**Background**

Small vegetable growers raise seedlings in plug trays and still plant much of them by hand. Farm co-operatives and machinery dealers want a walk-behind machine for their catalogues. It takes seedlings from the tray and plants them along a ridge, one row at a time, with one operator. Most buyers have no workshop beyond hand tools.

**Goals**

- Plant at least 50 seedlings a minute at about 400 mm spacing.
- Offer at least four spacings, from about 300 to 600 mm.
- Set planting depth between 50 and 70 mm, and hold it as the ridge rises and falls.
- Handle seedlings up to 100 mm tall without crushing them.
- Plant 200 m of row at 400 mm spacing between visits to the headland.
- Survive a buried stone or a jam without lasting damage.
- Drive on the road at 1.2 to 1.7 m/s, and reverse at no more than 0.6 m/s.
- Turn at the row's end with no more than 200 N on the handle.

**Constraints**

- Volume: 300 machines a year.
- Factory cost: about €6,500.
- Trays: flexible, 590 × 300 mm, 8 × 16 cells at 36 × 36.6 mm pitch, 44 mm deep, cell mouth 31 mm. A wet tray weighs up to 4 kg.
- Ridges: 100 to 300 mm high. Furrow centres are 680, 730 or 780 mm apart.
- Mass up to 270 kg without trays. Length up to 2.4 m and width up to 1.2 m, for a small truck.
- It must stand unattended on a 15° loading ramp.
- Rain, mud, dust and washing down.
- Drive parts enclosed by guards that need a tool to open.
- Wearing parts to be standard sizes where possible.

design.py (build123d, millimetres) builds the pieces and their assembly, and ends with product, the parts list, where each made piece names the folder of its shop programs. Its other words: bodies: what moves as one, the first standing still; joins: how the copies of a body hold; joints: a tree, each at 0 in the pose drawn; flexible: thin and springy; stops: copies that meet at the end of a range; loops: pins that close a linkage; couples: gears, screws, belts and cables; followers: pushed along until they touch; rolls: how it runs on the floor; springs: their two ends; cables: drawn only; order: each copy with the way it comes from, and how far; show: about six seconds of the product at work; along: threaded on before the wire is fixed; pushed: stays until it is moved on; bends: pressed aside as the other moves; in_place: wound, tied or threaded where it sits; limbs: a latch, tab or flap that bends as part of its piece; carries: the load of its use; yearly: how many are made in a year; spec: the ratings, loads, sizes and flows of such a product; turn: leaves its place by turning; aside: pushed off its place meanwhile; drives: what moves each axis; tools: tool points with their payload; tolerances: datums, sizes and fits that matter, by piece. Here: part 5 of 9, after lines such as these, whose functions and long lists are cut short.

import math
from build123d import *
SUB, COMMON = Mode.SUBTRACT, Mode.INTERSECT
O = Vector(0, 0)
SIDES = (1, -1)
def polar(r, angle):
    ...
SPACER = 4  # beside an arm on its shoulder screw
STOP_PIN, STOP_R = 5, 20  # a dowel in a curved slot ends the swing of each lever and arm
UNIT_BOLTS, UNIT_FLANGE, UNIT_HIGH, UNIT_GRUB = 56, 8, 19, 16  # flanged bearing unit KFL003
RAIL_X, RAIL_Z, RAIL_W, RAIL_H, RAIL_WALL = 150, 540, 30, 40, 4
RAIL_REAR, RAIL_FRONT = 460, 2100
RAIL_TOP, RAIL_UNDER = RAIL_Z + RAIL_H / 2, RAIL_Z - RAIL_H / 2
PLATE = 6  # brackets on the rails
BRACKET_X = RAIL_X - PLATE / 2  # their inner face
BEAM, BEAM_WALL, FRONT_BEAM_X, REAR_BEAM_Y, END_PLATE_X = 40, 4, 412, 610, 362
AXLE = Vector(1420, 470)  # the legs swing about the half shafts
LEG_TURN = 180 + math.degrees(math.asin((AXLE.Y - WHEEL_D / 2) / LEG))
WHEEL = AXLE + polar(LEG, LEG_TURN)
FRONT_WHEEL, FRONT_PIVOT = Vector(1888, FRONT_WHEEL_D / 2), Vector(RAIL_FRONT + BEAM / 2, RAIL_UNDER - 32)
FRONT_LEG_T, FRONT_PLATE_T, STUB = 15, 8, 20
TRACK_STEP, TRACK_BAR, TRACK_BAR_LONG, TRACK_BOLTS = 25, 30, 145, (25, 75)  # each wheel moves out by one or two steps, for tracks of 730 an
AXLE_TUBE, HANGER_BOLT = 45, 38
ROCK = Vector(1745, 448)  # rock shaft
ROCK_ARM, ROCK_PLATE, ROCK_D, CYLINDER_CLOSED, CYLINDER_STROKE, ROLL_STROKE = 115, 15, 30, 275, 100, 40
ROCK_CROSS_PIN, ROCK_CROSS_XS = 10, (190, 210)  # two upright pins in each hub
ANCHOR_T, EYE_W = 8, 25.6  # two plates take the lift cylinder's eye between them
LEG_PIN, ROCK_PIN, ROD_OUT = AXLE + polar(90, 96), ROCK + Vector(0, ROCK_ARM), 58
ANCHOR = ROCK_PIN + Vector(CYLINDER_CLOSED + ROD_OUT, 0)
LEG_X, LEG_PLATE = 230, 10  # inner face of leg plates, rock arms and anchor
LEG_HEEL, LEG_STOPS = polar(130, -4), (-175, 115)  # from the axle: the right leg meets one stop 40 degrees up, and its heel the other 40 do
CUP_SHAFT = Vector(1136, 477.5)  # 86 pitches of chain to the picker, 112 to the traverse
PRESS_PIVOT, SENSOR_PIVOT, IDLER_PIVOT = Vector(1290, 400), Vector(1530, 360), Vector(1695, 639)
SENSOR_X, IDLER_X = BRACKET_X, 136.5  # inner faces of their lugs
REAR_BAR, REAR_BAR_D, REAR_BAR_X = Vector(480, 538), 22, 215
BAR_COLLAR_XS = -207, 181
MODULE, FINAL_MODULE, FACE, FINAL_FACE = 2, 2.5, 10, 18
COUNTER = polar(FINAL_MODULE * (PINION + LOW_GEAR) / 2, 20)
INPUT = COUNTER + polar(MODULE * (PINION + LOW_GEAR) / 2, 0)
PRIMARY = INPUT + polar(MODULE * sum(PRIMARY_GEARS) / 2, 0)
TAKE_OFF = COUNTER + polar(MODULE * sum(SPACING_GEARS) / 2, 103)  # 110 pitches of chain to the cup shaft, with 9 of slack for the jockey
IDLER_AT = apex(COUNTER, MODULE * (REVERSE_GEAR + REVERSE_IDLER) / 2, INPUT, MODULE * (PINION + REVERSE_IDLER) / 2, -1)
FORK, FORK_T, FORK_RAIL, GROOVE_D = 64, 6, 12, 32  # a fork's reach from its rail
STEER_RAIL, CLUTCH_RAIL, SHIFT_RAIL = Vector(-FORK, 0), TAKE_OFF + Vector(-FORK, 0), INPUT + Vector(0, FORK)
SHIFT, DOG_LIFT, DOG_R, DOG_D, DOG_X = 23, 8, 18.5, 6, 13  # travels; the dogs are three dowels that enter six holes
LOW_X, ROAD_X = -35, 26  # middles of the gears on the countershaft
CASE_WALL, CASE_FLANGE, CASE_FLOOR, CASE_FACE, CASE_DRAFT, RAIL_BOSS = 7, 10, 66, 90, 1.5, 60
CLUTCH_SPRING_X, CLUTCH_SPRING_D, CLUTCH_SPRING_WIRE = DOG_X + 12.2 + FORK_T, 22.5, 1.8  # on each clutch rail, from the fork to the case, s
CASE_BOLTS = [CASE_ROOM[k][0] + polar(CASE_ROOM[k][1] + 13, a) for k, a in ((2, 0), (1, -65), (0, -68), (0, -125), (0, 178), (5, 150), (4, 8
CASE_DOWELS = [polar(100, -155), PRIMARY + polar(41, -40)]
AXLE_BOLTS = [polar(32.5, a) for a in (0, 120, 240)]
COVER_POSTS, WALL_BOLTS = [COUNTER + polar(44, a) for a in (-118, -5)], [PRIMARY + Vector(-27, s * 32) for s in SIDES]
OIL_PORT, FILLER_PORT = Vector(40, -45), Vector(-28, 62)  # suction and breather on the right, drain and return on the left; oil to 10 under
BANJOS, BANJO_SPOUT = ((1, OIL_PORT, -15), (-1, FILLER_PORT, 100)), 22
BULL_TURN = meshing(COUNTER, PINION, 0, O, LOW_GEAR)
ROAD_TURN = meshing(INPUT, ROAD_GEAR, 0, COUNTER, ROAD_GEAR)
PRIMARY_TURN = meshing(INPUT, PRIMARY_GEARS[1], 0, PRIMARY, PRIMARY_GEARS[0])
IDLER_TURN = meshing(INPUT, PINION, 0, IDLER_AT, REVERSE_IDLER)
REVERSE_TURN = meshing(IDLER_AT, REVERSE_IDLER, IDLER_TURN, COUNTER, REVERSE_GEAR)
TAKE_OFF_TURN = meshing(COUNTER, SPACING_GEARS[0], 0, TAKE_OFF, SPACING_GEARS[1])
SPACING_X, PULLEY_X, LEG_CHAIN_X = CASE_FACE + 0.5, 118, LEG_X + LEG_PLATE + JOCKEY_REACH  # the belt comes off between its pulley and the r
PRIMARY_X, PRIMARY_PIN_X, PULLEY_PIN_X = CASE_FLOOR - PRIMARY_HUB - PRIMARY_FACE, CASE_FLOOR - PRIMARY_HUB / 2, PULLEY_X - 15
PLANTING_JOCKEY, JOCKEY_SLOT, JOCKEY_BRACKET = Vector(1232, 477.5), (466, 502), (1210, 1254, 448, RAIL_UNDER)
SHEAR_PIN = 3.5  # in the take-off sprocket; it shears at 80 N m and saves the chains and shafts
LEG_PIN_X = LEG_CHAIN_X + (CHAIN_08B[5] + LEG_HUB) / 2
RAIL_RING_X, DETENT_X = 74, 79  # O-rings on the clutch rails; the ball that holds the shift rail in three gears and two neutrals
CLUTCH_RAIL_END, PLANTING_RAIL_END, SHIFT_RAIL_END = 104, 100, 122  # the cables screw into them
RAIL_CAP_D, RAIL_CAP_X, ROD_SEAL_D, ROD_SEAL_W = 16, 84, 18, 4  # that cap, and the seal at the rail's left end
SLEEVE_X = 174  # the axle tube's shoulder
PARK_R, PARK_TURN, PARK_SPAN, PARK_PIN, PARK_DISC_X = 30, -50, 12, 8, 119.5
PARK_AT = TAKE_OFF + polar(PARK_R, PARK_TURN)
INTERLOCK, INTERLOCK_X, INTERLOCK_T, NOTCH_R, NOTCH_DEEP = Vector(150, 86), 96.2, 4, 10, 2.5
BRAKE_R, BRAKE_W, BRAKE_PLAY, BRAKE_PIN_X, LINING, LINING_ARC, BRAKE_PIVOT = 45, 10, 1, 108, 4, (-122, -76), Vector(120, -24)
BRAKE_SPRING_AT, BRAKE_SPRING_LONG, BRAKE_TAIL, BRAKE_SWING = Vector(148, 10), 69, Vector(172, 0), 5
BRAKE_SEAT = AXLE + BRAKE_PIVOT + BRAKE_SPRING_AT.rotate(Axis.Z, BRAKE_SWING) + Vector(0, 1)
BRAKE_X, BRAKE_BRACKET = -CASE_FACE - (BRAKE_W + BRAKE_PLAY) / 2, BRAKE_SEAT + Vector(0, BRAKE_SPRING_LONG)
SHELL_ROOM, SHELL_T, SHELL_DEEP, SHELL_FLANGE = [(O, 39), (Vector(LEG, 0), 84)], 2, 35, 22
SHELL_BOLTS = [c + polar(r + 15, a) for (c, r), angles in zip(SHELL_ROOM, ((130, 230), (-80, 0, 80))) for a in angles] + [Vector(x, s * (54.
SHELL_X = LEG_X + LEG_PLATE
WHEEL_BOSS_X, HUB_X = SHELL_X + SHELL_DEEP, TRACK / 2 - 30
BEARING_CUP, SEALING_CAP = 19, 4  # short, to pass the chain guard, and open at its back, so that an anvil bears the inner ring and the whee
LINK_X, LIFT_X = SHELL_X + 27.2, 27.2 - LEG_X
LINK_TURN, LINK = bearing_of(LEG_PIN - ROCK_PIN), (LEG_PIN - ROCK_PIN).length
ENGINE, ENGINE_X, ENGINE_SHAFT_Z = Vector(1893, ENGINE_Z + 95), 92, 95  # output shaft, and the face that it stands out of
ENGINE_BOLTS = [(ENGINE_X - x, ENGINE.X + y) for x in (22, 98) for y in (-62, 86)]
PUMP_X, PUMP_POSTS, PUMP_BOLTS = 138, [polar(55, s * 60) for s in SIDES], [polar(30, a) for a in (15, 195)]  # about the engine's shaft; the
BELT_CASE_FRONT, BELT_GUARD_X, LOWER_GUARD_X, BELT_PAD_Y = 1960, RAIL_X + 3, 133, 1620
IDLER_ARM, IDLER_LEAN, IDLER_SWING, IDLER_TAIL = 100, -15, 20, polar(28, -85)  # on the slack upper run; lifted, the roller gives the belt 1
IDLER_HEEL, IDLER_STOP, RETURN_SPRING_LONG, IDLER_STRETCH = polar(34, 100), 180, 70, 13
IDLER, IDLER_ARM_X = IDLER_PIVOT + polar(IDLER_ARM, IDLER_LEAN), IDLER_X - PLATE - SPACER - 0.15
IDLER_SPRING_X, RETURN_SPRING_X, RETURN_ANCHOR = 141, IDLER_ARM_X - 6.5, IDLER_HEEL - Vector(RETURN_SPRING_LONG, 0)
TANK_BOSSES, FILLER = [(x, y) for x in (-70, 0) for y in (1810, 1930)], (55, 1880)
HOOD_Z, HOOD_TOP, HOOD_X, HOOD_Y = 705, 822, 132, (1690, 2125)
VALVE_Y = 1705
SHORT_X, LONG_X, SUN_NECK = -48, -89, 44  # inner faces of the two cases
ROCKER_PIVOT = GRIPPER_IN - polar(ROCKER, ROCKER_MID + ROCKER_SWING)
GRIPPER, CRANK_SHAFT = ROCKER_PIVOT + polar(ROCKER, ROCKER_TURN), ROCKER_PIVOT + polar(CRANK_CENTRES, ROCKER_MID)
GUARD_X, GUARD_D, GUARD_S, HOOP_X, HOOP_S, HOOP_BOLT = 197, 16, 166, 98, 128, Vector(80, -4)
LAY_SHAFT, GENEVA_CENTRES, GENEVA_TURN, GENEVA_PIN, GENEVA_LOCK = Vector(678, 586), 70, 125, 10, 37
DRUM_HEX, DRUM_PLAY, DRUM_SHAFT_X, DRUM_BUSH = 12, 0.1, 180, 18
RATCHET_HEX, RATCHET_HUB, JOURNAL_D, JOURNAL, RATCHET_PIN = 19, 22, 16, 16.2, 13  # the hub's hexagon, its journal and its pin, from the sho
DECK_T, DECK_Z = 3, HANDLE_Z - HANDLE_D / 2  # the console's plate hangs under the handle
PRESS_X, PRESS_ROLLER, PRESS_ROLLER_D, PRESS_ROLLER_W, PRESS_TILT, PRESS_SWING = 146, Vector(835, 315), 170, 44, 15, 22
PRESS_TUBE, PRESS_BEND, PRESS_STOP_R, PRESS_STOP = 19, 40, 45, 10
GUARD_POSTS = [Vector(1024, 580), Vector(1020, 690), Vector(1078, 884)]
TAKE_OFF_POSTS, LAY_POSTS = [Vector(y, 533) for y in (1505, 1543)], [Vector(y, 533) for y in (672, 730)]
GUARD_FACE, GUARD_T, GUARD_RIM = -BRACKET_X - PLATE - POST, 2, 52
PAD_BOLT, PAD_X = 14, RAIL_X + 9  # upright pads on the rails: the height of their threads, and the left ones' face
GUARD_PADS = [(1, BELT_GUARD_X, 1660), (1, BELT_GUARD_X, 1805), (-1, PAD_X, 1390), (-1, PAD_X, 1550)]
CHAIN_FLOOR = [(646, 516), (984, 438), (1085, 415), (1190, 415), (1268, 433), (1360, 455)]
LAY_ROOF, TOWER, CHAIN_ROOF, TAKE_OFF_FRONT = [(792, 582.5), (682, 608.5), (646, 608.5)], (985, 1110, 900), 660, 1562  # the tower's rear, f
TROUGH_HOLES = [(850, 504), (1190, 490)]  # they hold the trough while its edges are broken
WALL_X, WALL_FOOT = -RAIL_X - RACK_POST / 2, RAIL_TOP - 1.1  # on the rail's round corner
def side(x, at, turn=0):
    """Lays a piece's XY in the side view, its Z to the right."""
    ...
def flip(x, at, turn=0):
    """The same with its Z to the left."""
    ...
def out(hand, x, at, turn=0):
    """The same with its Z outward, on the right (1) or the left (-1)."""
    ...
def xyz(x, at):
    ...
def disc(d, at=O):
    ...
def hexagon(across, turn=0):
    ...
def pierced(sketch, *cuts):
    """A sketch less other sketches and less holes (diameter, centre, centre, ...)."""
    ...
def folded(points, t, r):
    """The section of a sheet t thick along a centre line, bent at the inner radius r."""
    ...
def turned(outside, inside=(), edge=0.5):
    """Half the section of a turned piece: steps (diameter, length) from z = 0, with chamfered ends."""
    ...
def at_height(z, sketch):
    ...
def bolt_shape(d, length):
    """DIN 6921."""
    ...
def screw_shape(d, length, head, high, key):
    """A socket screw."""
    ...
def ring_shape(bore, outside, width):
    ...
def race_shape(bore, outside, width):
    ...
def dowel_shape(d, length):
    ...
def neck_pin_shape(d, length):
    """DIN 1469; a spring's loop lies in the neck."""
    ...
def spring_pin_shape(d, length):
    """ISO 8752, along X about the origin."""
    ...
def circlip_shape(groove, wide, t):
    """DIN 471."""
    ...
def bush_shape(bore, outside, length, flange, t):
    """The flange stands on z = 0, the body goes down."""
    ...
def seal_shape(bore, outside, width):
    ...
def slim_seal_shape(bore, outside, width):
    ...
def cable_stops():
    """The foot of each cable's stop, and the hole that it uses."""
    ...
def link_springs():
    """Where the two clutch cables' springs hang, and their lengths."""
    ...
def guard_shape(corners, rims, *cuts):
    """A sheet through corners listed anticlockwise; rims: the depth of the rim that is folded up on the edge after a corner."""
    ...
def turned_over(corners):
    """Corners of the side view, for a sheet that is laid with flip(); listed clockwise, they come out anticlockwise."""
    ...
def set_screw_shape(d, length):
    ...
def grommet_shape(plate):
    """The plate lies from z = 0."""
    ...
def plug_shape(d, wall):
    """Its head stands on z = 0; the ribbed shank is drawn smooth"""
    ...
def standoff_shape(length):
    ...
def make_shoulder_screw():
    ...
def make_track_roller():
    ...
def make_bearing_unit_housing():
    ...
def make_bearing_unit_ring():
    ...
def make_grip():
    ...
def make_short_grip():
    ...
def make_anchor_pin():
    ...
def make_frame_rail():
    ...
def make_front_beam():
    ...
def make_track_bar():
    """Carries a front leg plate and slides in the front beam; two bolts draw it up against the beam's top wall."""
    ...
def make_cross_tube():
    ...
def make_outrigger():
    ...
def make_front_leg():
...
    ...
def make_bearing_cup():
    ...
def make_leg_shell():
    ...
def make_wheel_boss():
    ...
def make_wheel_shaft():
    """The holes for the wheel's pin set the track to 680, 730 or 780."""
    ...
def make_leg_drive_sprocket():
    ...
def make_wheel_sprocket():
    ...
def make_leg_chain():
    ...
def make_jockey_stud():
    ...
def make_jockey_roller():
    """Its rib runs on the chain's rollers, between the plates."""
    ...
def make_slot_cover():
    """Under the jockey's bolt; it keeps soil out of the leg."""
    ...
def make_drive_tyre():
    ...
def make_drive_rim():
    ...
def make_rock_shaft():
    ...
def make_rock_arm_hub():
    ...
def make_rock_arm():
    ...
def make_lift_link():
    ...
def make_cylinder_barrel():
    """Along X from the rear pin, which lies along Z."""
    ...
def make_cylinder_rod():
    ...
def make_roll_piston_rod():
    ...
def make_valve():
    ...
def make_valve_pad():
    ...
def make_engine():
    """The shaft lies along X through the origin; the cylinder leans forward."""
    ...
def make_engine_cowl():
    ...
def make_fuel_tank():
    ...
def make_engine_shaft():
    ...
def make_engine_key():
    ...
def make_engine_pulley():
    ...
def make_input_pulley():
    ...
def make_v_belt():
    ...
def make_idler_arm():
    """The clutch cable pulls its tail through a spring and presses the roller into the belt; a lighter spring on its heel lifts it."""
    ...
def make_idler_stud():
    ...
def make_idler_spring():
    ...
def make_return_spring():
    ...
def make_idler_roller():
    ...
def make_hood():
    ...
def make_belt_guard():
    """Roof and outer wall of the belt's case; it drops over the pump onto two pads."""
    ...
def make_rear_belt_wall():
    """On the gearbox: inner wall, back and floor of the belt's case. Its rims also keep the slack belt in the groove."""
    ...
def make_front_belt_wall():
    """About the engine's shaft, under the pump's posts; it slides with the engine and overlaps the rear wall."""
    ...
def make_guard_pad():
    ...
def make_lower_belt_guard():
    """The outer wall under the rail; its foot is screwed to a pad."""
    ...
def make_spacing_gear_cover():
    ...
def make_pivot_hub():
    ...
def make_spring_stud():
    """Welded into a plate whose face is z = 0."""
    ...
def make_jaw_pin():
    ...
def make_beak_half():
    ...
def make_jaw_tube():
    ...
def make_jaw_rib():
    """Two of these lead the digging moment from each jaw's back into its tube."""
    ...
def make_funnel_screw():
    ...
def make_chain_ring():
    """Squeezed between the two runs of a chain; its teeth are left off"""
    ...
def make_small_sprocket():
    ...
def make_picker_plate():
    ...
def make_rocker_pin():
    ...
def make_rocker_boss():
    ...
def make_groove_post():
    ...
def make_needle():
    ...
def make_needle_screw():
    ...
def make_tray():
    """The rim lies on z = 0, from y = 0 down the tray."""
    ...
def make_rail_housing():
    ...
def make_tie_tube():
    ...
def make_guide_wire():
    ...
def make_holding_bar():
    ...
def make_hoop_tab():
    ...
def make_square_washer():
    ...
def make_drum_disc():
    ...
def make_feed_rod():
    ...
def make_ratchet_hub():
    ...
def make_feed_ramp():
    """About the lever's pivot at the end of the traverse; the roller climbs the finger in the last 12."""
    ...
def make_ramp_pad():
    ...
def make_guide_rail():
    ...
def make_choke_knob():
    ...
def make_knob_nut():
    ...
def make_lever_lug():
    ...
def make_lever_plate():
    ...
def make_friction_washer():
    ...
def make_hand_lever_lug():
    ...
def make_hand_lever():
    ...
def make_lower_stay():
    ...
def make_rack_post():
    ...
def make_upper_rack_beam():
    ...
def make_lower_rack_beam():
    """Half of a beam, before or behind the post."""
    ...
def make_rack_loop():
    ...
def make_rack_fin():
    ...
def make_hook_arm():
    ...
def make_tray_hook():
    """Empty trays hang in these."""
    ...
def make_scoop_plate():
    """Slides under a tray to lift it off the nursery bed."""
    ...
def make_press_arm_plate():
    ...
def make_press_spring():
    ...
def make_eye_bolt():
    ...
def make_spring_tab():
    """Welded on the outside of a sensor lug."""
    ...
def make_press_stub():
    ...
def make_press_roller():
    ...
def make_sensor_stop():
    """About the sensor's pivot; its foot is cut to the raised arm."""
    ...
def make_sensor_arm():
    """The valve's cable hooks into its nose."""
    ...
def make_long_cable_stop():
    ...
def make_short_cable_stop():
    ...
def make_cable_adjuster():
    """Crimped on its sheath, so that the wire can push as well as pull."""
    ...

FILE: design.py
def make_middle_wall():
    """The planting clutch's cable leaves between its roof and the take-off guard."""
    rear, front = TOWER[1] + 8, CHAIN_FLOOR[5][0] - 3
    return guard_shape(turned_over([(rear, WALL_FOOT), (rear, CHAIN_ROOF), (front, CHAIN_ROOF), (front, WALL_FOOT)]), {1: GUARD_RIM})


def make_lay_wall():
    (rear, roof), stand, front = LAY_ROOF[0], LAY_SHAFT.X + 40, TOWER[0] - 4
    return guard_shape(turned_over([(stand, WALL_FOOT), (stand, roof + 18), (rear, roof), (front, roof), (front, WALL_FOOT)]), {2: GUARD_RIM})


def make_chain_trough():
    """Under the rail, round the cup's boss and the jockey's bracket."""
    rear, _, low, _ = JOCKEY_BRACKET
    corners = CHAIN_FLOOR[4:1:-1] + [CHAIN_FLOOR[0], (CHAIN_FLOOR[0][0], RAIL_UNDER), (rear, RAIL_UNDER), (rear, low), (CHAIN_FLOOR[4][0] - 2, low)]
    return guard_shape(turned_over(corners), dict.fromkeys(range(3), GUARD_RIM + 6), (58.4, (CUP_SHAFT.X, -CUP_SHAFT.Y)), (5.5, *turned_over(TROUGH_HOLES)))


def make_chain_sill():
    """The floor from the press arm's lug, over the leg's sleeve, to the rail's corner."""
    (rear, low), (step, high), under = *CHAIN_FLOOR[4:], RAIL_UNDER + 0.85 - GUARD_T / 2
    with BuildPart() as sill:
        extrude(folded([(rear + 2, low - 4), (step + 3, high - 3), (step + 3, 503), (1490, under), (TAKE_OFF_FRONT, under)], GUARD_T, GUARD_T), GUARD_RIM + 1)
    return sill.part


def make_lay_guard():
    """Its roof lies between the chain and the tray's guide wires; it slides aside along the lay shaft."""
    corners = CHAIN_FLOOR[:2] + [(CHAIN_FLOOR[1][0], LAY_ROOF[0][1])] + LAY_ROOF
    return guard_shape(corners, dict.fromkeys((3, 4, 5), GUARD_RIM - 1), (8.5, *LAY_POSTS), (22, LAY_SHAFT))


def make_guard_post():
    with BuildPart() as post:
        revolve(turned([(16, -GUARD_FACE - RAIL_X - RAIL_W / 2)], [(8, 19)]), Axis.Z)
    return post.part


def make_sealing_cap():
    with BuildPart() as cap:
        extrude(disc(30), SEALING_CAP)
        extrude(disc(26), SEALING_CAP - 2, mode=SUB)
    return cap.part


def make_pivot_spacer():
    return ring_shape(8.1, 14, SPACER)


def make_thrust_washer():
    return ring_shape(8.1, 14, 1.5)


def make_link_spacer():
    return ring_shape(20.1, 30, 5)


def make_pawl_screw():
    with BuildPart() as screw:
        revolve(turned([(6, 8), (7.96, 5.3), (13, 3)]).moved(Pos(0, 0, -8)), Axis.Z)
        extrude(at_height(6, hexagon(4)), 4, mode=SUB)
    return screw.part


def make_set_screw_m8x10():
    return set_screw_shape(8, 10)


def make_set_screw_m4x4():
    return set_screw_shape(4, 4)


def make_deck_grommet():
    return grommet_shape(DECK_T)


def make_lug_grommet():
    return grommet_shape(PLATE)


def make_bar_plug():
    return plug_shape(REAR_BAR_D, 2)


def make_guard_plug():
    return plug_shape(GUARD_D, 1.5)


def make_nut_m5():
    with BuildPart() as nut:
        extrude(pierced(hexagon(8), (5, O)), 4.7)
    return nut.part


def make_nut_m6():
    with BuildPart() as nut:
        extrude(pierced(hexagon(10), (6, O)), 5.2)
    return nut.part


def make_bearing_6204_outer():
    return race_shape(29.0, 47, 14)


def make_bearing_6204_inner():
    return race_shape(20, 28.6, 14)


def make_bearing_6203_outer():
    return race_shape(24.8, 40, 12)


def make_bearing_6203_inner():
    return race_shape(17, 24.4, 12)


def make_case_dowel():
    return dowel_shape(6, 16)


def make_bush_12():
    return ring_shape(12.02, 14, 12)


def make_dog_pin():
    return dowel_shape(6, 16)


def make_bolt_m8x16():
    return bolt_shape(8, 16)


def make_circlip_12():
    return circlip_shape(11.5, 1.7, 1)


def make_circlip_15():
    return circlip_shape(14.3, 2.2, 1)


def make_bush_15():
    return ring_shape(15.02, 17, 15)


def make_screw_m6x20():
    return screw_shape(6, 20, 10, 6, 5)


def make_seal_20():
    return seal_shape(20, 35, 7)


def make_seal_17():
    return seal_shape(17, 30, 7)


def make_pin_4x28():
    return spring_pin_shape(4, 28)


def make_standoff_17():
    return standoff_shape(17)


def make_screw_m5x8():
    return screw_shape(5, 8, 9.5, 2.75, 3)


def make_pin_5x28():
    return spring_pin_shape(5, 28)


def make_screw_m8x20():
    return screw_shape(8, 20, 13, 8, 6)


def make_needle_bearing_outer():
    return race_shape(24.4, 32, 16)


def make_needle_bearing_inner():
    return race_shape(20, 24, 16)


def make_bolt_m10x20():
    return bolt_shape(10, 20)


def make_screw_m6x25():
    return screw_shape(6, 25, 10, 6, 5)


def make_bush_40():
    return bush_shape(40.1, 44, 22, 52, 2)


def make_circlip_40():
    return circlip_shape(37.5, 4.4, 1.75)


def make_pin_8x40():
    return spring_pin_shape(8, 40)


def make_pin_6x30():
    return spring_pin_shape(6, 30)


def make_bearing_6205_outer():
    return race_shape(34.0, 52, 15)


def make_bearing_6205_inner():
    return race_shape(25, 33.6, 15)


def make_bolt_m6x12():
    return bolt_shape(6, 12)


def make_seal_25():
    return seal_shape(25, 40, 7)


def make_bush_30():
    return bush_shape(30.1, 34, 22, 42, 2)


def make_pin_10x50():
    return spring_pin_shape(10, 50)


def make_circlip_20():
    return circlip_shape(19, 2.6, 1.2)


def make_screw_m8x16():
    return screw_shape(8, 16, 13, 8, 6)


def make_dowel_5x16():
    return dowel_shape(5, 16)


def make_bolt_m6x10():
    return bolt_shape(6, 10)


def make_bolt_m6x30():
    return bolt_shape(6, 30)


def make_pin_2x18():
    return spring_pin_shape(2, 18)


def make_pin_4x20():
    return spring_pin_shape(4, 20)


def make_dowel_8x30():
    return dowel_shape(8, 30)


def make_bearing_6802_outer():
    return race_shape(18.3, 24, 5)


def make_bearing_6802_inner():
    return race_shape(15, 17.9, 5)


def make_bush_8():
    return ring_shape(8.02, 10, 15)


def make_screw_m4x30():
    return screw_shape(4, 30, 7, 4, 3)


def make_dowel_12x30():
    return dowel_shape(12, 30)


def make_bearing_6003_outer():
    return race_shape(23.2, 35, 10)


def make_bearing_6003_inner():
    return race_shape(17, 22.8, 10)


def make_neck_pin_5x16():
    return neck_pin_shape(5, 16)


def make_dowel_5x8():
    return dowel_shape(5, 8)


def make_pin_3_5x28():
    return spring_pin_shape(SHEAR_PIN, 28)


def make_screw_m6x14():
    return screw_shape(6, 14, 10, 6, 5)


def make_standoff_22():
    return standoff_shape(22)


def make_bush_20():
    return bush_shape(20.1, 23, 21.5, 30, 1.5)


def make_bush_16():
    return bush_shape(JOURNAL_D + 0.1, DRUM_BUSH, 6, 24, 1)


def make_neck_pin_5x25():
    return neck_pin_shape(5, 25)


def make_dowel_10x18():
    return dowel_shape(10, 18)


def make_standoff_38():
    return standoff_shape(38)


def make_stop_pin():
    return dowel_shape(5, 12)


def make_standoff_55():
    return standoff_shape(55)


def make_screw_m4x16():
    return screw_shape(4, 16, 7, 4, 3)


def make_park_pin():
    return dowel_shape(PARK_PIN, 28)


def make_bolt_m8x25():
    return bolt_shape(8, 25)


def make_screw_m8x60():
    return screw_shape(8, 60, 13, 8, 6)


def make_seal_18():
    return slim_seal_shape(18, 26, 4)


def make_seal_24():
    return slim_seal_shape(24, 32, 4)


def make_seal_44():
    return slim_seal_shape(SUN_NECK, 54, 5)


def make_bow_plug():
    return plug_shape(PRESS_TUBE, 2)


if __name__ == "__main__":
    shoulder_screw = make_shoulder_screw()
    track_roller = make_track_roller()
    bearing_unit_housing = make_bearing_unit_housing()
    bearing_unit_ring = make_bearing_unit_ring()
    grip = make_grip()
    short_grip = make_short_grip()
    frame_rail = make_frame_rail()
    outrigger = make_outrigger()
    front_leg = make_front_leg()
    front_leg_plate = make_front_leg_plate()
    stub_axle = make_stub_axle()
    axle_hanger = make_axle_hanger()
    rock_shaft_hanger = make_rock_shaft_hanger()
    cylinder_anchor = make_cylinder_anchor()
    press_arm_lug = make_press_arm_lug()
    sensor_lug = make_sensor_lug()
    link_pin = make_link_pin()
    front_tyre = make_front_tyre()
    front_rim = make_front_rim()
    gear_collar = make_gear_collar()
    half_shaft = make_half_shaft()
    dog_sleeve = make_dog_sleeve()
    clutch_spring = make_clutch_spring()
    fork = make_fork()
    clutch_rail = make_clutch_rail()
    axle_tube = make_axle_tube()
    axle_flange = make_axle_flange()
    hanger_flange = make_hanger_flange()
    rail_ring = make_rail_ring()
    cable_end = make_cable_end()
    leg_plate = make_leg_plate()
    leg_sleeve = make_leg_sleeve()
    bearing_cup = make_bearing_cup()
    leg_shell = make_leg_shell()
    wheel_boss = make_wheel_boss()
    wheel_shaft = make_wheel_shaft()
    leg_drive_sprocket = make_leg_drive_sprocket()
    wheel_sprocket = make_wheel_sprocket()
    leg_chain = make_leg_chain()
    drive_tyre = make_drive_tyre()
    drive_rim = make_drive_rim()
    rock_arm_hub = make_rock_arm_hub()
    rock_arm = make_rock_arm()
    cylinder_barrel = make_cylinder_barrel()
    valve_pad = make_valve_pad()
    jaw_pin = make_jaw_pin()
    beak_half = make_beak_half()
    jaw_tube = make_jaw_tube()
    funnel_screw = make_funnel_screw()
    chain_ring = make_chain_ring()
    small_sprocket = make_small_sprocket()
    rocker_boss = make_rocker_boss()
    groove_post = make_groove_post()
    needle = make_needle()
    needle_screw = make_needle_screw()
    tray = make_tray()
    rail_housing = make_rail_housing()
    tie_tube = make_tie_tube()
    guide_wire = make_guide_wire()
    holding_bar = make_holding_bar()
    drum_disc = make_drum_disc()
    feed_rod = make_feed_rod()
    ratchet_hub = make_ratchet_hub()
    feed_ramp = make_feed_ramp()
    guide_rail = make_guide_rail()
    choke_knob = make_choke_knob()
    knob_nut = make_knob_nut()
    lever_lug = make_lever_lug()
    lever_plate = make_lever_plate()
    friction_washer = make_friction_washer()
    hand_lever_lug = make_hand_lever_lug()
    hand_lever = make_hand_lever()
    lower_stay = make_lower_stay()
    rack_post = make_rack_post()
    upper_rack_beam = make_upper_rack_beam()
    lower_rack_beam = make_lower_rack_beam()
    rack_loop = make_rack_loop()
    rack_fin = make_rack_fin()
    hook_arm = make_hook_arm()
    tray_hook = make_tray_hook()
    scoop_plate = make_scoop_plate()
    press_arm_plate = make_press_arm_plate()
    press_stub = make_press_stub()
    press_roller = make_press_roller()
    sensor_arm = make_sensor_arm()
    long_cable_stop = make_long_cable_stop()
    short_cable_stop = make_short_cable_stop()
    cable_adjuster = make_cable_adjuster()
    pivot_spacer = make_pivot_spacer()
    thrust_washer = make_thrust_washer()
    link_spacer = make_link_spacer()
    set_screw_m8x10 = make_set_screw_m8x10()
    set_screw_m4x4 = make_set_screw_m4x4()
    deck_grommet = make_deck_grommet()
    bar_plug = make_bar_plug()
    guard_plug = make_guard_plug()
    nut_m5 = make_nut_m5()
    nut_m6 = make_nut_m6()
    bearing_6204_outer = make_bearing_6204_outer()
    bearing_6204_inner = make_bearing_6204_inner()
    bearing_6203_outer = make_bearing_6203_outer()
    bearing_6203_inner = make_bearing_6203_inner()
    case_dowel = make_case_dowel()
    bush_12 = make_bush_12()
    dog_pin = make_dog_pin()
    bolt_m8x16 = make_bolt_m8x16()
    circlip_12 = make_circlip_12()
    bush_15 = make_bush_15()
    screw_m6x20 = make_screw_m6x20()
    seal_20 = make_seal_20()
    seal_17 = make_seal_17()
    pin_4x28 = make_pin_4x28()
    standoff_17 = make_standoff_17()
    screw_m5x8 = make_screw_m5x8()
    pin_5x28 = make_pin_5x28()
    screw_m8x20 = make_screw_m8x20()
    needle_bearing_outer = make_needle_bearing_outer()
    needle_bearing_inner = make_needle_bearing_inner()
    bolt_m10x20 = make_bolt_m10x20()
    bush_40 = make_bush_40()
    circlip_40 = make_circlip_40()
    pin_8x40 = make_pin_8x40()
    pin_6x30 = make_pin_6x30()
    bearing_6205_outer = make_bearing_6205_outer()
    bearing_6205_inner = make_bearing_6205_inner()
    bolt_m6x12 = make_bolt_m6x12()
    seal_25 = make_seal_25()
    bush_30 = make_bush_30()
    pin_10x50 = make_pin_10x50()
    circlip_20 = make_circlip_20()
    screw_m8x16 = make_screw_m8x16()
    dowel_5x16 = make_dowel_5x16()
    bolt_m6x10 = make_bolt_m6x10()
    bolt_m6x30 = make_bolt_m6x30()
    pin_4x20 = make_pin_4x20()
    bearing_6802_outer = make_bearing_6802_outer()
    bearing_6802_inner = make_bearing_6802_inner()
    screw_m4x30 = make_screw_m4x30()
    bearing_6003_outer = make_bearing_6003_outer()
    bearing_6003_inner = make_bearing_6003_inner()
    screw_m6x14 = make_screw_m6x14()
    standoff_22 = make_standoff_22()
    bush_20 = make_bush_20()
    bush_16 = make_bush_16()
    standoff_38 = make_standoff_38()
    stop_pin = make_stop_pin()
    standoff_55 = make_standoff_55()
    screw_m4x16 = make_screw_m4x16()
    screw_m8x60 = make_screw_m8x60()
    neck_pin_5x16 = make_neck_pin_5x16()
    bar_collar = make_bar_collar()
    track_bar = make_track_bar()
    pump_post = make_pump_post()
    jaw_rib = make_jaw_rib()
    hoop_tab = make_hoop_tab()
    square_washer = make_square_washer()
    guard_post = make_guard_post()
    bow_plug = make_bow_plug()
    sealing_cap = make_sealing_cap()
    guard_pad = make_guard_pad()
    jockey_stud = make_jockey_stud()
    jockey_roller = make_jockey_roller()
    circlip_15 = make_circlip_15()
    slot_cover = make_slot_cover()
    bolt_m8x25 = make_bolt_m8x25()
    pivot_hub = make_pivot_hub()
    spring_stud = make_spring_stud()
    dowel_10x18 = make_dowel_10x18()
    press_spring = make_press_spring()
    eye_bolt = make_eye_bolt()
    spring_tab = make_spring_tab()
    sensor_stop = make_sensor_stop()
    ramp_pad = make_ramp_pad()
    leg_stop = make_leg_stop()
    assembly = Compound(children=[
        *[Pos(s * RAIL_X, RAIL_REAR, RAIL_Z) * Rot(-90, 0, 0) * frame_rail for s in SIDES],  # Frame rail
        side(RAIL_W / 2 - RAIL_X, Vector(REAR_BEAM_Y, RAIL_Z)) * make_cross_tube(),  # Cross tube-1
        *[out(s, RAIL_X + RAIL_W / 2, Vector(REAR_BEAM_Y, RAIL_Z)) * outrigger for s in SIDES],  # Outrigger
        side(0, Vector(RAIL_FRONT + BEAM / 2, RAIL_Z)) * make_front_beam(),  # Front beam-1
        side(-REAR_BAR_X, REAR_BAR) * make_rear_bar(),  # Rear bar-1
        Pos() * make_stand_hook(),  # Stand hook-1
        *[side(x, REAR_BAR) * bar_collar for x in BAR_COLLAR_XS],  # Bar collar
        *[out(-s, -FRONT_BEAM_X, Vector(FRONT_PIVOT.X, RAIL_TOP - BEAM_WALL - TRACK_BAR / 2)) * track_bar for s in SIDES],  # Track bar
        *[side(s * (FRONT_BEAM_X + FRONT_PLATE_T / 2) - FRONT_PLATE_T / 2, FRONT_PIVOT) * front_leg_plate for s in SIDES],  # Front leg plate
        Pos(0, 0, RAIL_UNDER) * make_engine_plate(),  # Engine plate-1
        side(CASE_FLANGE, O) * make_gearbox_stay(),  # Gearbox stay-1
        *[out(s, RAIL_X - LEG_PLATE / 2, AXLE, 0 if s > 0 else 180) * axle_hanger for s in SIDES],  # Axle hanger
        *[side(s * (RAIL_X + 5) - 10, ROCK) * rock_shaft_hanger for s in SIDES],  # Rock shaft hanger
        *[side(LIFT_X + s * (EYE_W + ANCHOR_T) / 2 - ANCHOR_T / 2, ANCHOR) * cylinder_anchor for s in SIDES],  # Cylinder anchor
        *[Pos(0, AXLE.X + y, RAIL_TOP) * leg_stop for y in LEG_STOPS],  # Leg stop
        side(-BRACKET_X - PLATE, CUP_SHAFT) * make_cup_hanger(),  # Cup hanger-1
        flip(-130, CUP_SHAFT, -90) * make_cup_boss(),  # Cup boss-1
        *[side(s * (PRESS_X + 13.1) - PLATE / 2, PRESS_PIVOT) * press_arm_lug for s in SIDES],  # Press arm lug
        *[side(s * (SENSOR_X + PLATE / 2) - PLATE / 2, SENSOR_PIVOT) * sensor_lug for s in SIDES],  # Sensor lug
        side(IDLER_X, IDLER_PIVOT) * make_idler_lug(),  # Idler lug-1
        flip(0, AXLE) * make_gearbox_left_half(),  # Gearbox left half-1
        *[flip(-CASE_FLOOR, AXLE + p) * bearing_6204_outer for p in (O, TAKE_OFF)],  # Bearing 6204 outer
        *[flip(-CASE_FLOOR, AXLE + p) * bearing_6204_inner for p in (O, TAKE_OFF)],  # Bearing 6204 inner
        *[flip(-CASE_FLOOR, AXLE + p) * bearing_6203_outer for p in (COUNTER, INPUT)],  # Bearing 6203 outer
        *[flip(-CASE_FLOOR, AXLE + p) * bearing_6203_inner for p in (COUNTER, INPUT)],  # Bearing 6203 inner
        *[side(-8, AXLE + p) * case_dowel for p in CASE_DOWELS],  # Case dowel
        flip(LOW_X - SHIFT + FACE / 2, AXLE + IDLER_AT, IDLER_TURN) * make_reverse_idler(),  # Reverse idler-1
        flip(LOW_X - SHIFT + FACE / 2 - 0.5, AXLE + IDLER_AT) * bush_12,  # Bush 12-1
        flip(LOW_X - SHIFT + FACE / 2 + 3.3, AXLE + IDLER_AT) * make_idler_pin(),  # Idler pin-1
        flip(0, AXLE + TAKE_OFF, TAKE_OFF_TURN) * make_planting_shaft(),  # Planting shaft-1
        flip(-DOG_X, AXLE + TAKE_OFF, TAKE_OFF_TURN) * dog_sleeve,  # Dog sleeve-1
        *[flip(6.5 - DOG_X, AXLE + TAKE_OFF + polar(DOG_R, TAKE_OFF_TURN + a)) * dog_pin for a in (0, 120, 240)],  # Dog pin
        flip(-CLUTCH_SPRING_X, AXLE + CLUTCH_RAIL) * clutch_spring,  # Clutch spring-1
        flip(-DOG_X - 12.2, AXLE + CLUTCH_RAIL) * fork,  # Fork-1
        flip(0, AXLE + CLUTCH_RAIL) * make_planting_rail(),  # Planting rail-1
        flip(0, AXLE + CLUTCH_RAIL) * Pos(0, 0, DOG_X + 12.2) * Rot(180, 0, 0) * bolt_m8x16,  # Bolt M8x16-1
        flip(0, AXLE + CLUTCH_RAIL) * Pos(0, 0, RAIL_RING_X) * rail_ring,  # Rail ring-1
        flip(0, AXLE, BULL_TURN) * half_shaft,  # Half shaft-1
        flip(-DOG_X, AXLE, BULL_TURN) * dog_sleeve,  # Dog sleeve-2
        *[flip(6.5 - DOG_X, AXLE + polar(DOG_R, BULL_TURN + a)) * dog_pin for a in (0, 120, 240)],  # Dog pin
        flip(-CLUTCH_SPRING_X, AXLE + STEER_RAIL) * clutch_spring,  # Clutch spring-2
        flip(-DOG_X - 12.2, AXLE + STEER_RAIL) * fork,  # Fork-2
        flip(0, AXLE + STEER_RAIL) * clutch_rail,  # Clutch rail-1
        flip(0, AXLE + STEER_RAIL) * Pos(0, 0, DOG_X + 12.2) * Rot(180, 0, 0) * bolt_m8x16,  # Bolt M8x16-2
        flip(0, AXLE + STEER_RAIL) * Pos(0, 0, RAIL_RING_X) * rail_ring,  # Rail ring-2
        flip(3 - CASE_FLOOR, AXLE + COUNTER) * gear_collar,  # Gear collar-1
        side(0, AXLE + COUNTER) * make_countershaft(),  # Countershaft-1
        side(LOW_X - SHIFT - FACE / 2, AXLE + COUNTER, REVERSE_TURN) * make_reverse_gear(),  # Reverse gear-1
        side(LOW_X - FACE / 2, AXLE + COUNTER) * make_low_gear(),  # Low gear-1
        side(-FINAL_FACE / 2 - 1, AXLE + COUNTER) * make_final_pinion(),  # Final pinion-1
        side(0, AXLE, BULL_TURN) * make_final_gear(),  # Final gear-1
        side(0, AXLE + INPUT) * make_input_shaft(),  # Input shaft-1

        side(PRIMARY_X, AXLE + INPUT) * make_primary_gear(),  # Primary gear-1
        side(0, AXLE + PRIMARY, PRIMARY_TURN) * make_primary_shaft(),  # Primary shaft-1
        side(PRIMARY_X, AXLE + PRIMARY, PRIMARY_TURN) * make_primary_pinion(),  # Primary pinion-1
        side(LOW_X - FACE / 2, AXLE + INPUT) * make_sliding_gear(),  # Sliding gear-1
        side(LOW_X + 38 + FACE / 2 + 0.2, AXLE + SHIFT_RAIL, -90) * fork,  # Fork-3
        side(0, AXLE + SHIFT_RAIL) * make_shift_rail(),  # Shift rail-1
        side(LOW_X + 38 + FACE / 2 + FORK_T + 0.25, AXLE + SHIFT_RAIL) * circlip_12,  # Circlip 12-1
        side(RAIL_BOSS - SHIFT - 1.05, AXLE + SHIFT_RAIL) * circlip_12,  # Circlip 12-2
        side(ROAD_X - FACE / 2, AXLE + COUNTER, ROAD_TURN) * make_road_gear(),  # Road gear-1
        side(CASE_FLOOR - 3, AXLE + COUNTER) * gear_collar,  # Gear collar-2
        side(0, AXLE + TAKE_OFF, TAKE_OFF_TURN) * make_clutch_shaft(),  # Clutch shaft-1
        side(0.3 - DOG_X, AXLE + TAKE_OFF) * bush_15,  # Bush 15-1
        side(0, AXLE, BULL_TURN) * half_shaft,  # Half shaft-2
        side(DOG_X, AXLE, BULL_TURN) * dog_sleeve,  # Dog sleeve-3
        *[side(DOG_X - 6.5, AXLE + polar(DOG_R, BULL_TURN + a)) * dog_pin for a in (0, 120, 240)],  # Dog pin
        side(CLUTCH_SPRING_X, AXLE + STEER_RAIL) * clutch_spring,  # Clutch spring-3
        side(DOG_X + 12.2, AXLE + STEER_RAIL) * fork,  # Fork-4
        side(0, AXLE + STEER_RAIL) * clutch_rail,  # Clutch rail-2
        side(0, AXLE + STEER_RAIL) * Pos(0, 0, DOG_X + 12.2) * Rot(180, 0, 0) * bolt_m8x16,  # Bolt M8x16-3
        side(0, AXLE + STEER_RAIL) * Pos(0, 0, RAIL_RING_X) * rail_ring,  # Rail ring-3
        side(0, AXLE) * make_gearbox_right_half(),  # Gearbox right half-1
        side(CASE_FLOOR, AXLE) * bearing_6204_outer,  # Bearing 6204 outer-3
        side(CASE_FLOOR, AXLE) * bearing_6204_inner,  # Bearing 6204 inner-3
        *[side(CASE_FLOOR, AXLE + p) * bearing_6203_outer for p in (COUNTER, INPUT, TAKE_OFF)],  # Bearing 6203 outer
        *[side(CASE_FLOOR, AXLE + p) * bearing_6203_inner for p in (COUNTER, INPUT, TAKE_OFF)],  # Bearing 6203 inner
        *[side(CASE_FLANGE, AXLE + p) * screw_m6x20 for p in CASE_BOLTS[1:]],  # Screw M6x20
        *[out(-s, -CASE_FLOOR - 21.3, AXLE + p) * seal_20 for s, p in ((1, O), (-1, O), (-1, TAKE_OFF))],  # Seal 20
        *[out(-s, -CASE_FACE + 1, AXLE + p) * seal_17 for s, p in ((1, COUNTER), (1, PRIMARY), (1, TAKE_OFF), (-1, COUNTER))],  # Seal 17
        *[out(s, CASE_FACE - SEALING_CAP, AXLE + p) * sealing_cap for s, p in ((-1, INPUT), (-1, PRIMARY), (1, INPUT))],  # Sealing cap
        flip(-CASE_FACE, AXLE + OIL_PORT) * make_oil_plug(),  # Oil plug-1
        side(CASE_FACE, AXLE + FILLER_PORT) * make_breather(),  # Breather-1
        side(CASE_FACE, AXLE + OIL_PORT, BANJOS[0][2]) * make_suction_strainer(),  # Suction strainer-1
        flip(-CASE_FACE, AXLE + FILLER_PORT, BANJOS[1][2]) * make_banjo(),  # Banjo-1
        Pos(DETENT_X, AXLE.X + SHIFT_RAIL.X, AXLE.Y + SHIFT_RAIL.Y + FORK_RAIL / 2 + 0.05) * make_ball_plunger(),  # Ball plunger-1
        flip(-RAIL_BOSS - 0.2, AXLE + SHIFT_RAIL) * make_rod_seal(),  # Rod seal-1
        side(RAIL_CAP_X, AXLE + SHIFT_RAIL) * make_rail_cap(),  # Rail cap-1
        flip(-CASE_FACE - 0.1, AXLE + IDLER_AT) * circlip_12,  # Circlip 12-3
        *[out(s, CASE_FACE + 0.05, AXLE + p) * circlip_12 for s, p in ((1, STEER_RAIL), (-1, STEER_RAIL), (-1, CLUTCH_RAIL))],  # Circlip 12
        *[out(s, x, AXLE + p) * cable_end for s, x, p in ((1, CLUTCH_RAIL_END, STEER_RAIL), (-1, CLUTCH_RAIL_END, STEER_RAIL), (-1, SHIFT_RAIL_END, SHIFT_RAIL))],  # Cable end
        side(-PLANTING_RAIL_END - PLATE, AXLE + CLUTCH_RAIL) * make_park_fork(),  # Park fork-1
        side(0.5 - PARK_DISC_X, AXLE + PARK_AT) * make_park_pin(),  # Park pin-1
        flip(-PLANTING_RAIL_END - PLATE, AXLE + CLUTCH_RAIL) * make_long_cable_end(),  # Long cable end-1
        side(-INTERLOCK_X - INTERLOCK_T / 2, AXLE + INTERLOCK) * make_interlock_pawl(),  # Interlock pawl-1
        side(SPACING_X, AXLE + COUNTER) * make_small_spacing_gear(),  # Small spacing gear-1
        side(SPACING_X + 12, AXLE + COUNTER) * pin_4x28,  # Pin 4x28-1
        side(SPACING_X, AXLE + TAKE_OFF, TAKE_OFF_TURN) * make_large_spacing_gear(),  # Large spacing gear-1
        side(SPACING_X + 12, AXLE + TAKE_OFF, TAKE_OFF_TURN) * pin_4x28,  # Pin 4x28-2
        *[side(CASE_FACE, AXLE + p) * standoff_17 for p in COVER_POSTS],  # Standoff 17
        side(CASE_FACE + 0.5, AXLE) * make_spacing_gear_cover(),  # Spacing gear cover-1
        *[side(CASE_FACE + 19, AXLE + p) * screw_m5x8 for p in COVER_POSTS],  # Screw M5x8
        side(PULLEY_X, AXLE + PRIMARY, PRIMARY_TURN) * make_input_pulley(),  # Input pulley-1
        side(PULLEY_PIN_X, AXLE + PRIMARY, PRIMARY_TURN) * pin_5x28,  # Pin 5x28-1
        flip(0, AXLE + COUNTER) * make_brake_drum(),  # Brake drum-1
        side(-BRAKE_PIN_X, AXLE + COUNTER) * pin_5x28,  # Pin 5x28-2
        side(BRAKE_X - BRAKE_W / 2, AXLE + BRAKE_PIVOT, BRAKE_SWING) * make_brake_arm(),  # Brake arm-1
        side(BRAKE_X - BRAKE_W / 2, AXLE + BRAKE_PIVOT, BRAKE_SWING) * make_brake_lining(),  # Brake lining-1
        flip(-CASE_FACE, AXLE + BRAKE_PIVOT) * make_brake_sleeve(),  # Brake sleeve-1
        flip(-CASE_FACE - BRAKE_W - BRAKE_PLAY, AXLE + BRAKE_PIVOT) * bolt_m8x25,  # Bolt M8x25-1
        cable_stops()["brake"][0] * make_brake_bracket(),  # Brake bracket-1
        Pos(*xyz(BRAKE_X, BRAKE_SEAT)) * make_brake_spring(),  # Brake spring-1
        side(0, AXLE) * axle_tube,  # Axle tube-1
        side(CASE_FACE, AXLE) * axle_flange,  # Axle flange-1
        side(RAIL_X + LEG_PLATE / 2, AXLE) * hanger_flange,  # Hanger flange-1
        flip(0, AXLE) * axle_tube,  # Axle tube-2
        flip(-CASE_FACE, AXLE) * axle_flange,  # Axle flange-2
        flip(-RAIL_X - LEG_PLATE / 2, AXLE) * hanger_flange,  # Hanger flange-2
        *[out(s, CASE_FACE + PLATE, AXLE + p) * screw_m8x20 for s in SIDES for p in AXLE_BOLTS],  # Screw M8x20
        *[out(s, SHELL_X - 9, AXLE) * needle_bearing_outer for s in SIDES],  # Needle bearing outer
        *[out(s, SHELL_X - 9, AXLE) * needle_bearing_inner for s in SIDES],  # Needle bearing inner
        *[out(s, RAIL_X + LEG_PLATE / 2 + PLATE, AXLE + Vector(y, 0)) * bolt_m10x20 for s in SIDES for y in (HANGER_BOLT, -HANGER_BOLT)],  # Bolt M10x20
        side(CASE_FLANGE + PLATE, AXLE + CASE_BOLTS[0]) * make_screw_m6x25(),  # Screw M6x25-1
        *[Pos(*p) * valve_pad for p in ((-RAIL_X, VALVE_Y, RAIL_TOP), (BELT_GUARD_X, BELT_PAD_Y, RAIL_UNDER - LEG_PLATE))],  # Valve pad
        side(LEG_X, AXLE, LEG_TURN) * leg_plate,  # Leg plate-1
        side(SLEEVE_X + 2.1, AXLE) * leg_sleeve,  # Leg sleeve-1
        flip(SHELL_X, WHEEL) * bearing_cup,  # Bearing cup-1
        side(SHELL_X, LEG_PIN) * link_pin,  # Link pin-1
        *[out(s, s * x, AXLE) * bush_40 for s, x in ((1, SHELL_X), (-1, SLEEVE_X + 2.1))],  # Bush 40
        side(-SHELL_X, AXLE, LEG_TURN) * leg_plate,  # Leg plate-2
        flip(-SLEEVE_X - 2.1, AXLE) * leg_sleeve,  # Leg sleeve-2
        side(-SHELL_X, WHEEL) * bearing_cup,  # Bearing cup-2
        flip(-SHELL_X, LEG_PIN) * link_pin,  # Link pin-2
        *[out(s, -s * x, AXLE) * bush_40 for s, x in ((-1, SHELL_X), (1, SLEEVE_X + 2.1))],  # Bush 40
        *[out(s, SHELL_X + 2.45, AXLE) * circlip_40 for s in SIDES],  # Circlip 40
        *[out(s, SHELL_X - 14, WHEEL) * bearing_6204_outer for s in SIDES],  # Bearing 6204 outer
        *[out(s, SHELL_X - 14, WHEEL) * bearing_6204_inner for s in SIDES],  # Bearing 6204 inner
        *[out(s, 0, WHEEL) * wheel_shaft for s in SIDES],  # Wheel shaft
        *[out(s, LEG_CHAIN_X, WHEEL) * wheel_sprocket for s in SIDES],  # Wheel sprocket
        *[out(s, LEG_PIN_X, WHEEL) * pin_8x40 for s in SIDES],  # Pin 8x40
        *[out(s, LEG_CHAIN_X, AXLE, BULL_TURN) * leg_drive_sprocket for s in SIDES],  # Leg drive sprocket
        *[out(s, LEG_PIN_X, AXLE, BULL_TURN) * pin_6x30 for s in SIDES],  # Pin 6x30
        *[side(s * LEG_CHAIN_X, O) * leg_chain for s in SIDES],  # Leg chain
        side(SHELL_X, AXLE, LEG_TURN) * leg_shell,  # Leg shell-1
        side(WHEEL_BOSS_X, WHEEL) * wheel_boss,  # Wheel boss-1
        side(WHEEL_BOSS_X - SHELL_T, WHEEL) * bearing_6205_outer,  # Bearing 6205 outer-1
        side(WHEEL_BOSS_X - SHELL_T, WHEEL) * bearing_6205_inner,  # Bearing 6205 inner-1
        flip(-SHELL_X, AXLE, LEG_TURN) * leg_shell,  # Leg shell-2
        flip(-WHEEL_BOSS_X, WHEEL) * wheel_boss,  # Wheel boss-2
        flip(SHELL_T - WHEEL_BOSS_X, WHEEL) * bearing_6205_outer,  # Bearing 6205 outer-2
        flip(SHELL_T - WHEEL_BOSS_X, WHEEL) * bearing_6205_inner,  # Bearing 6205 inner-2
        *[out(s, SHELL_X + SHELL_T, AXLE, LEG_TURN) * Pos(p) * bolt_m6x12 for s in SIDES for p in SHELL_BOLTS],  # Bolt M6x12
        *[out(-s, -WHEEL_BOSS_X - 24.5, WHEEL) * seal_25 for s in SIDES],  # Seal 25
        *[out(-s, BEARING_CUP - SHELL_X - SEALING_CAP, WHEEL) * sealing_cap for s in SIDES],  # Sealing cap
        *[out(s, RAIL_X + 15, ROCK) * bush_30 for s in SIDES],  # Bush 30
        side(0, ROCK) * make_rock_shaft(),  # Rock shaft-1
        side(0, ROCK) * rock_arm_hub,  # Rock arm hub-1
        side(SHELL_X - ROCK_PLATE, ROCK, 90) * rock_arm,  # Rock arm-1
        side(SHELL_X, ROCK_PIN) * link_pin,  # Link pin-3
        flip(LIFT_X, ANCHOR, 180) * cylinder_barrel,  # Cylinder barrel-1
        flip(LIFT_X, ANCHOR, 180) * Pos(ROD_OUT, 0, 0) * make_cylinder_rod(),  # Cylinder rod-1
        side(LIFT_X - EYE_W / 2 - ANCHOR_T, ANCHOR) * make_anchor_pin(),  # Anchor pin-1
        flip(0, ROCK) * rock_arm_hub,  # Rock arm hub-2
        flip(ROCK_PLATE - SHELL_X, ROCK, 90) * rock_arm,  # Rock arm-2
        *[out(s, s * x, ROCK_PIN) * link_pin for s, x in ((-1, -SHELL_X), (1, -LEG_X))],  # Link pin
        *[out(s, x, ROCK, 90) * pin_10x50 for x in ROCK_CROSS_XS for s in SIDES],  # Pin 10x50
        side(-LINK_X - 7.5, ROCK_PIN, LINK_TURN) * make_lift_link(),  # Lift link-1
        flip(LINK_X, ROCK_PIN, LINK_TURN) * cylinder_barrel,  # Roll barrel-1
        flip(LINK_X, ROCK_PIN, LINK_TURN) * Pos(ROLL_STROKE, 0, 0) * make_roll_piston_rod(),  # Roll piston rod-1
        *[flip(-LINK_X - 7.6, p) * link_spacer for p in (LEG_PIN, ROCK_PIN)],  # Link spacer
        *[out(s, SHELL_X + 39.95, p) * circlip_20 for s in SIDES for p in (LEG_PIN, ROCK_PIN)],  # Circlip 20
        side(39.95 - LEG_X, ROCK_PIN) * circlip_20,  # Circlip 20-5
        side(LIFT_X + EYE_W / 2 + ANCHOR_T + 0.35, ANCHOR) * circlip_20,  # Circlip 20-6
        Pos(-RAIL_X, VALVE_Y, RAIL_TOP + LEG_PLATE) * make_valve(),  # Valve-1
        *[Pos(-RAIL_X, VALVE_Y + y, RAIL_TOP + LEG_PLATE + 12) * screw_m6x20 for y in (-34, 34)],  # Screw M6x20
        Pos(ENGINE_X, ENGINE.X, ENGINE.Y) * make_engine(),  # Engine-1
        Pos(ENGINE_X, ENGINE.X, ENGINE.Y) * make_engine_cowl(),  # Engine cowl-1
        Pos(ENGINE_X, ENGINE.X, ENGINE.Y) * make_fuel_tank(),  # Fuel tank-1
        side(ENGINE_X, ENGINE) * make_engine_shaft(),  # Engine shaft-1
        side(ENGINE_X + 4.5, ENGINE) * make_engine_key(),  # Engine key-1
        side(PULLEY_X, ENGINE) * make_engine_pulley(),  # Engine pulley-1
        Pos(PULLEY_X - 16, ENGINE.X, ENGINE.Y + 20) * set_screw_m8x10,  # Set screw M8x10-1
        *[Pos(x, y, RAIL_UNDER) * Rot(180, 0, 0) * screw_m8x16 for x, y in ENGINE_BOLTS],  # Screw M8x16
        side(PULLEY_X, O) * make_v_belt(),  # V belt-1
        *[side(ENGINE_X + GUARD_T, ENGINE + p) * pump_post for p in PUMP_POSTS],  # Pump post
        side(PUMP_X - PLATE, ENGINE) * make_pump_plate(),  # Pump plate-1
        *[side(PUMP_X, ENGINE + p) * screw_m8x60 for p in PUMP_POSTS],  # Screw M8x60
        side(PUMP_X, ENGINE) * make_pump(),  # Pump-1
        side(PUMP_X, ENGINE) * make_pump_coupling(),  # Pump coupling-1
        side(IDLER_X - 10, IDLER_PIVOT + polar(STOP_R, IDLER_STOP)) * dowel_5x16,  # Dowel 5x16-1
        side(IDLER_ARM_X, IDLER_PIVOT) * make_idler_arm(),  # Idler arm-1
        flip(IDLER_ARM_X + PLATE, IDLER_PIVOT + IDLER_TAIL) * make_idler_stud(),  # Idler stud-1
        flip(IDLER_ARM_X + PLATE, IDLER_PIVOT + IDLER_HEEL) * neck_pin_5x16,  # Neck pin 5x16-1
        Pos(*xyz(RETURN_SPRING_X, IDLER_PIVOT + IDLER_HEEL - Vector(2.5, 0))) * Rot(90, 0, 0) * make_return_spring(),  # Return spring-1
        link_springs()["idler spring"][0] * make_idler_spring(),  # Idler spring-1
        side(PULLEY_X - 9, IDLER) * make_idler_roller(),  # Idler roller-1
        flip(IDLER_ARM_X, IDLER) * shoulder_screw,  # Shoulder screw-1
        flip(IDLER_X - 0.05, IDLER_PIVOT) * pivot_spacer,  # Pivot spacer-1
        flip(IDLER_X, IDLER_PIVOT) * shoulder_screw,  # Shoulder screw-2
        flip(BELT_GUARD_X + GUARD_T, O) * make_belt_guard(),  # Belt guard-1
        side(LOWER_GUARD_X, O) * make_lower_belt_guard(),  # Lower belt guard-1
        side(CASE_FACE, O) * make_rear_belt_wall(),  # Rear belt wall-1
        side(ENGINE_X, ENGINE) * make_front_belt_wall(),  # Front belt wall-1
        *[out(s, x - PLATE, Vector(y, RAIL_TOP + PAD_BOLT)) * guard_pad for s, x, y in GUARD_PADS],  # Guard pad
        *[out(s, x + GUARD_T, Vector(y, RAIL_TOP + PAD_BOLT)) * bolt_m6x10 for s, x, y in GUARD_PADS[:2]],  # Bolt M6x10
        *[Pos(BELT_GUARD_X, BELT_PAD_Y + y, RAIL_UNDER - LEG_PLATE - GUARD_T) * Rot(180, 0, 0) * bolt_m6x10 for y in (-34, 34)],  # Bolt M6x10
        Pos(0, 0, HOOD_Z) * make_hood(),  # Hood-1
        *[Pos(x, y, HOOD_TOP) * bolt_m6x12 for x, y in TANK_BOSSES],  # Bolt M6x12
        side(-BRACKET_X - PLATE, O) * make_picker_plate(),  # Picker plate-1
        side(-BRACKET_X - PLATE, ROCKER_PIVOT) * make_rocker_pin(),  # Rocker pin-1
        *[out(s, s * x, CRANK_SHAFT, 90) * bearing_unit_housing for s, x in ((1, -BRACKET_X), (-1, -BRACKET_X - PLATE))],  # Bearing unit housing
        *[out(s, s * x, CRANK_SHAFT, 90) * bearing_unit_ring for s, x in ((1, -BRACKET_X), (-1, -BRACKET_X - PLATE))],  # Bearing unit ring
        *[out(s, s * x, CRANK_SHAFT, 90) * Pos(0, 12.5, UNIT_GRUB) * Rot(-90, 0, 0) * set_screw_m4x4 for s, x in ((1, -BRACKET_X), (-1, -BRACKET_X - PLATE))],  # Set screw M4x4
        *[side(UNIT_FLANGE - BRACKET_X, CRANK_SHAFT + Vector(0, s * UNIT_BOLTS / 2)) * bolt_m6x30 for s in SIDES],  # Bolt M6x30
        *[flip(-UNIT_FLANGE - BRACKET_X - PLATE, CRANK_SHAFT + Vector(0, s * UNIT_BOLTS / 2)) * nut_m6 for s in SIDES],  # Nut M6
        *[flip(-BRACKET_X - PLATE, p) * groove_post for p in GUARD_POSTS],  # Groove post
        *[side(-BRACKET_X, p) * screw_m8x16 for p in GUARD_POSTS],  # Screw M8x16
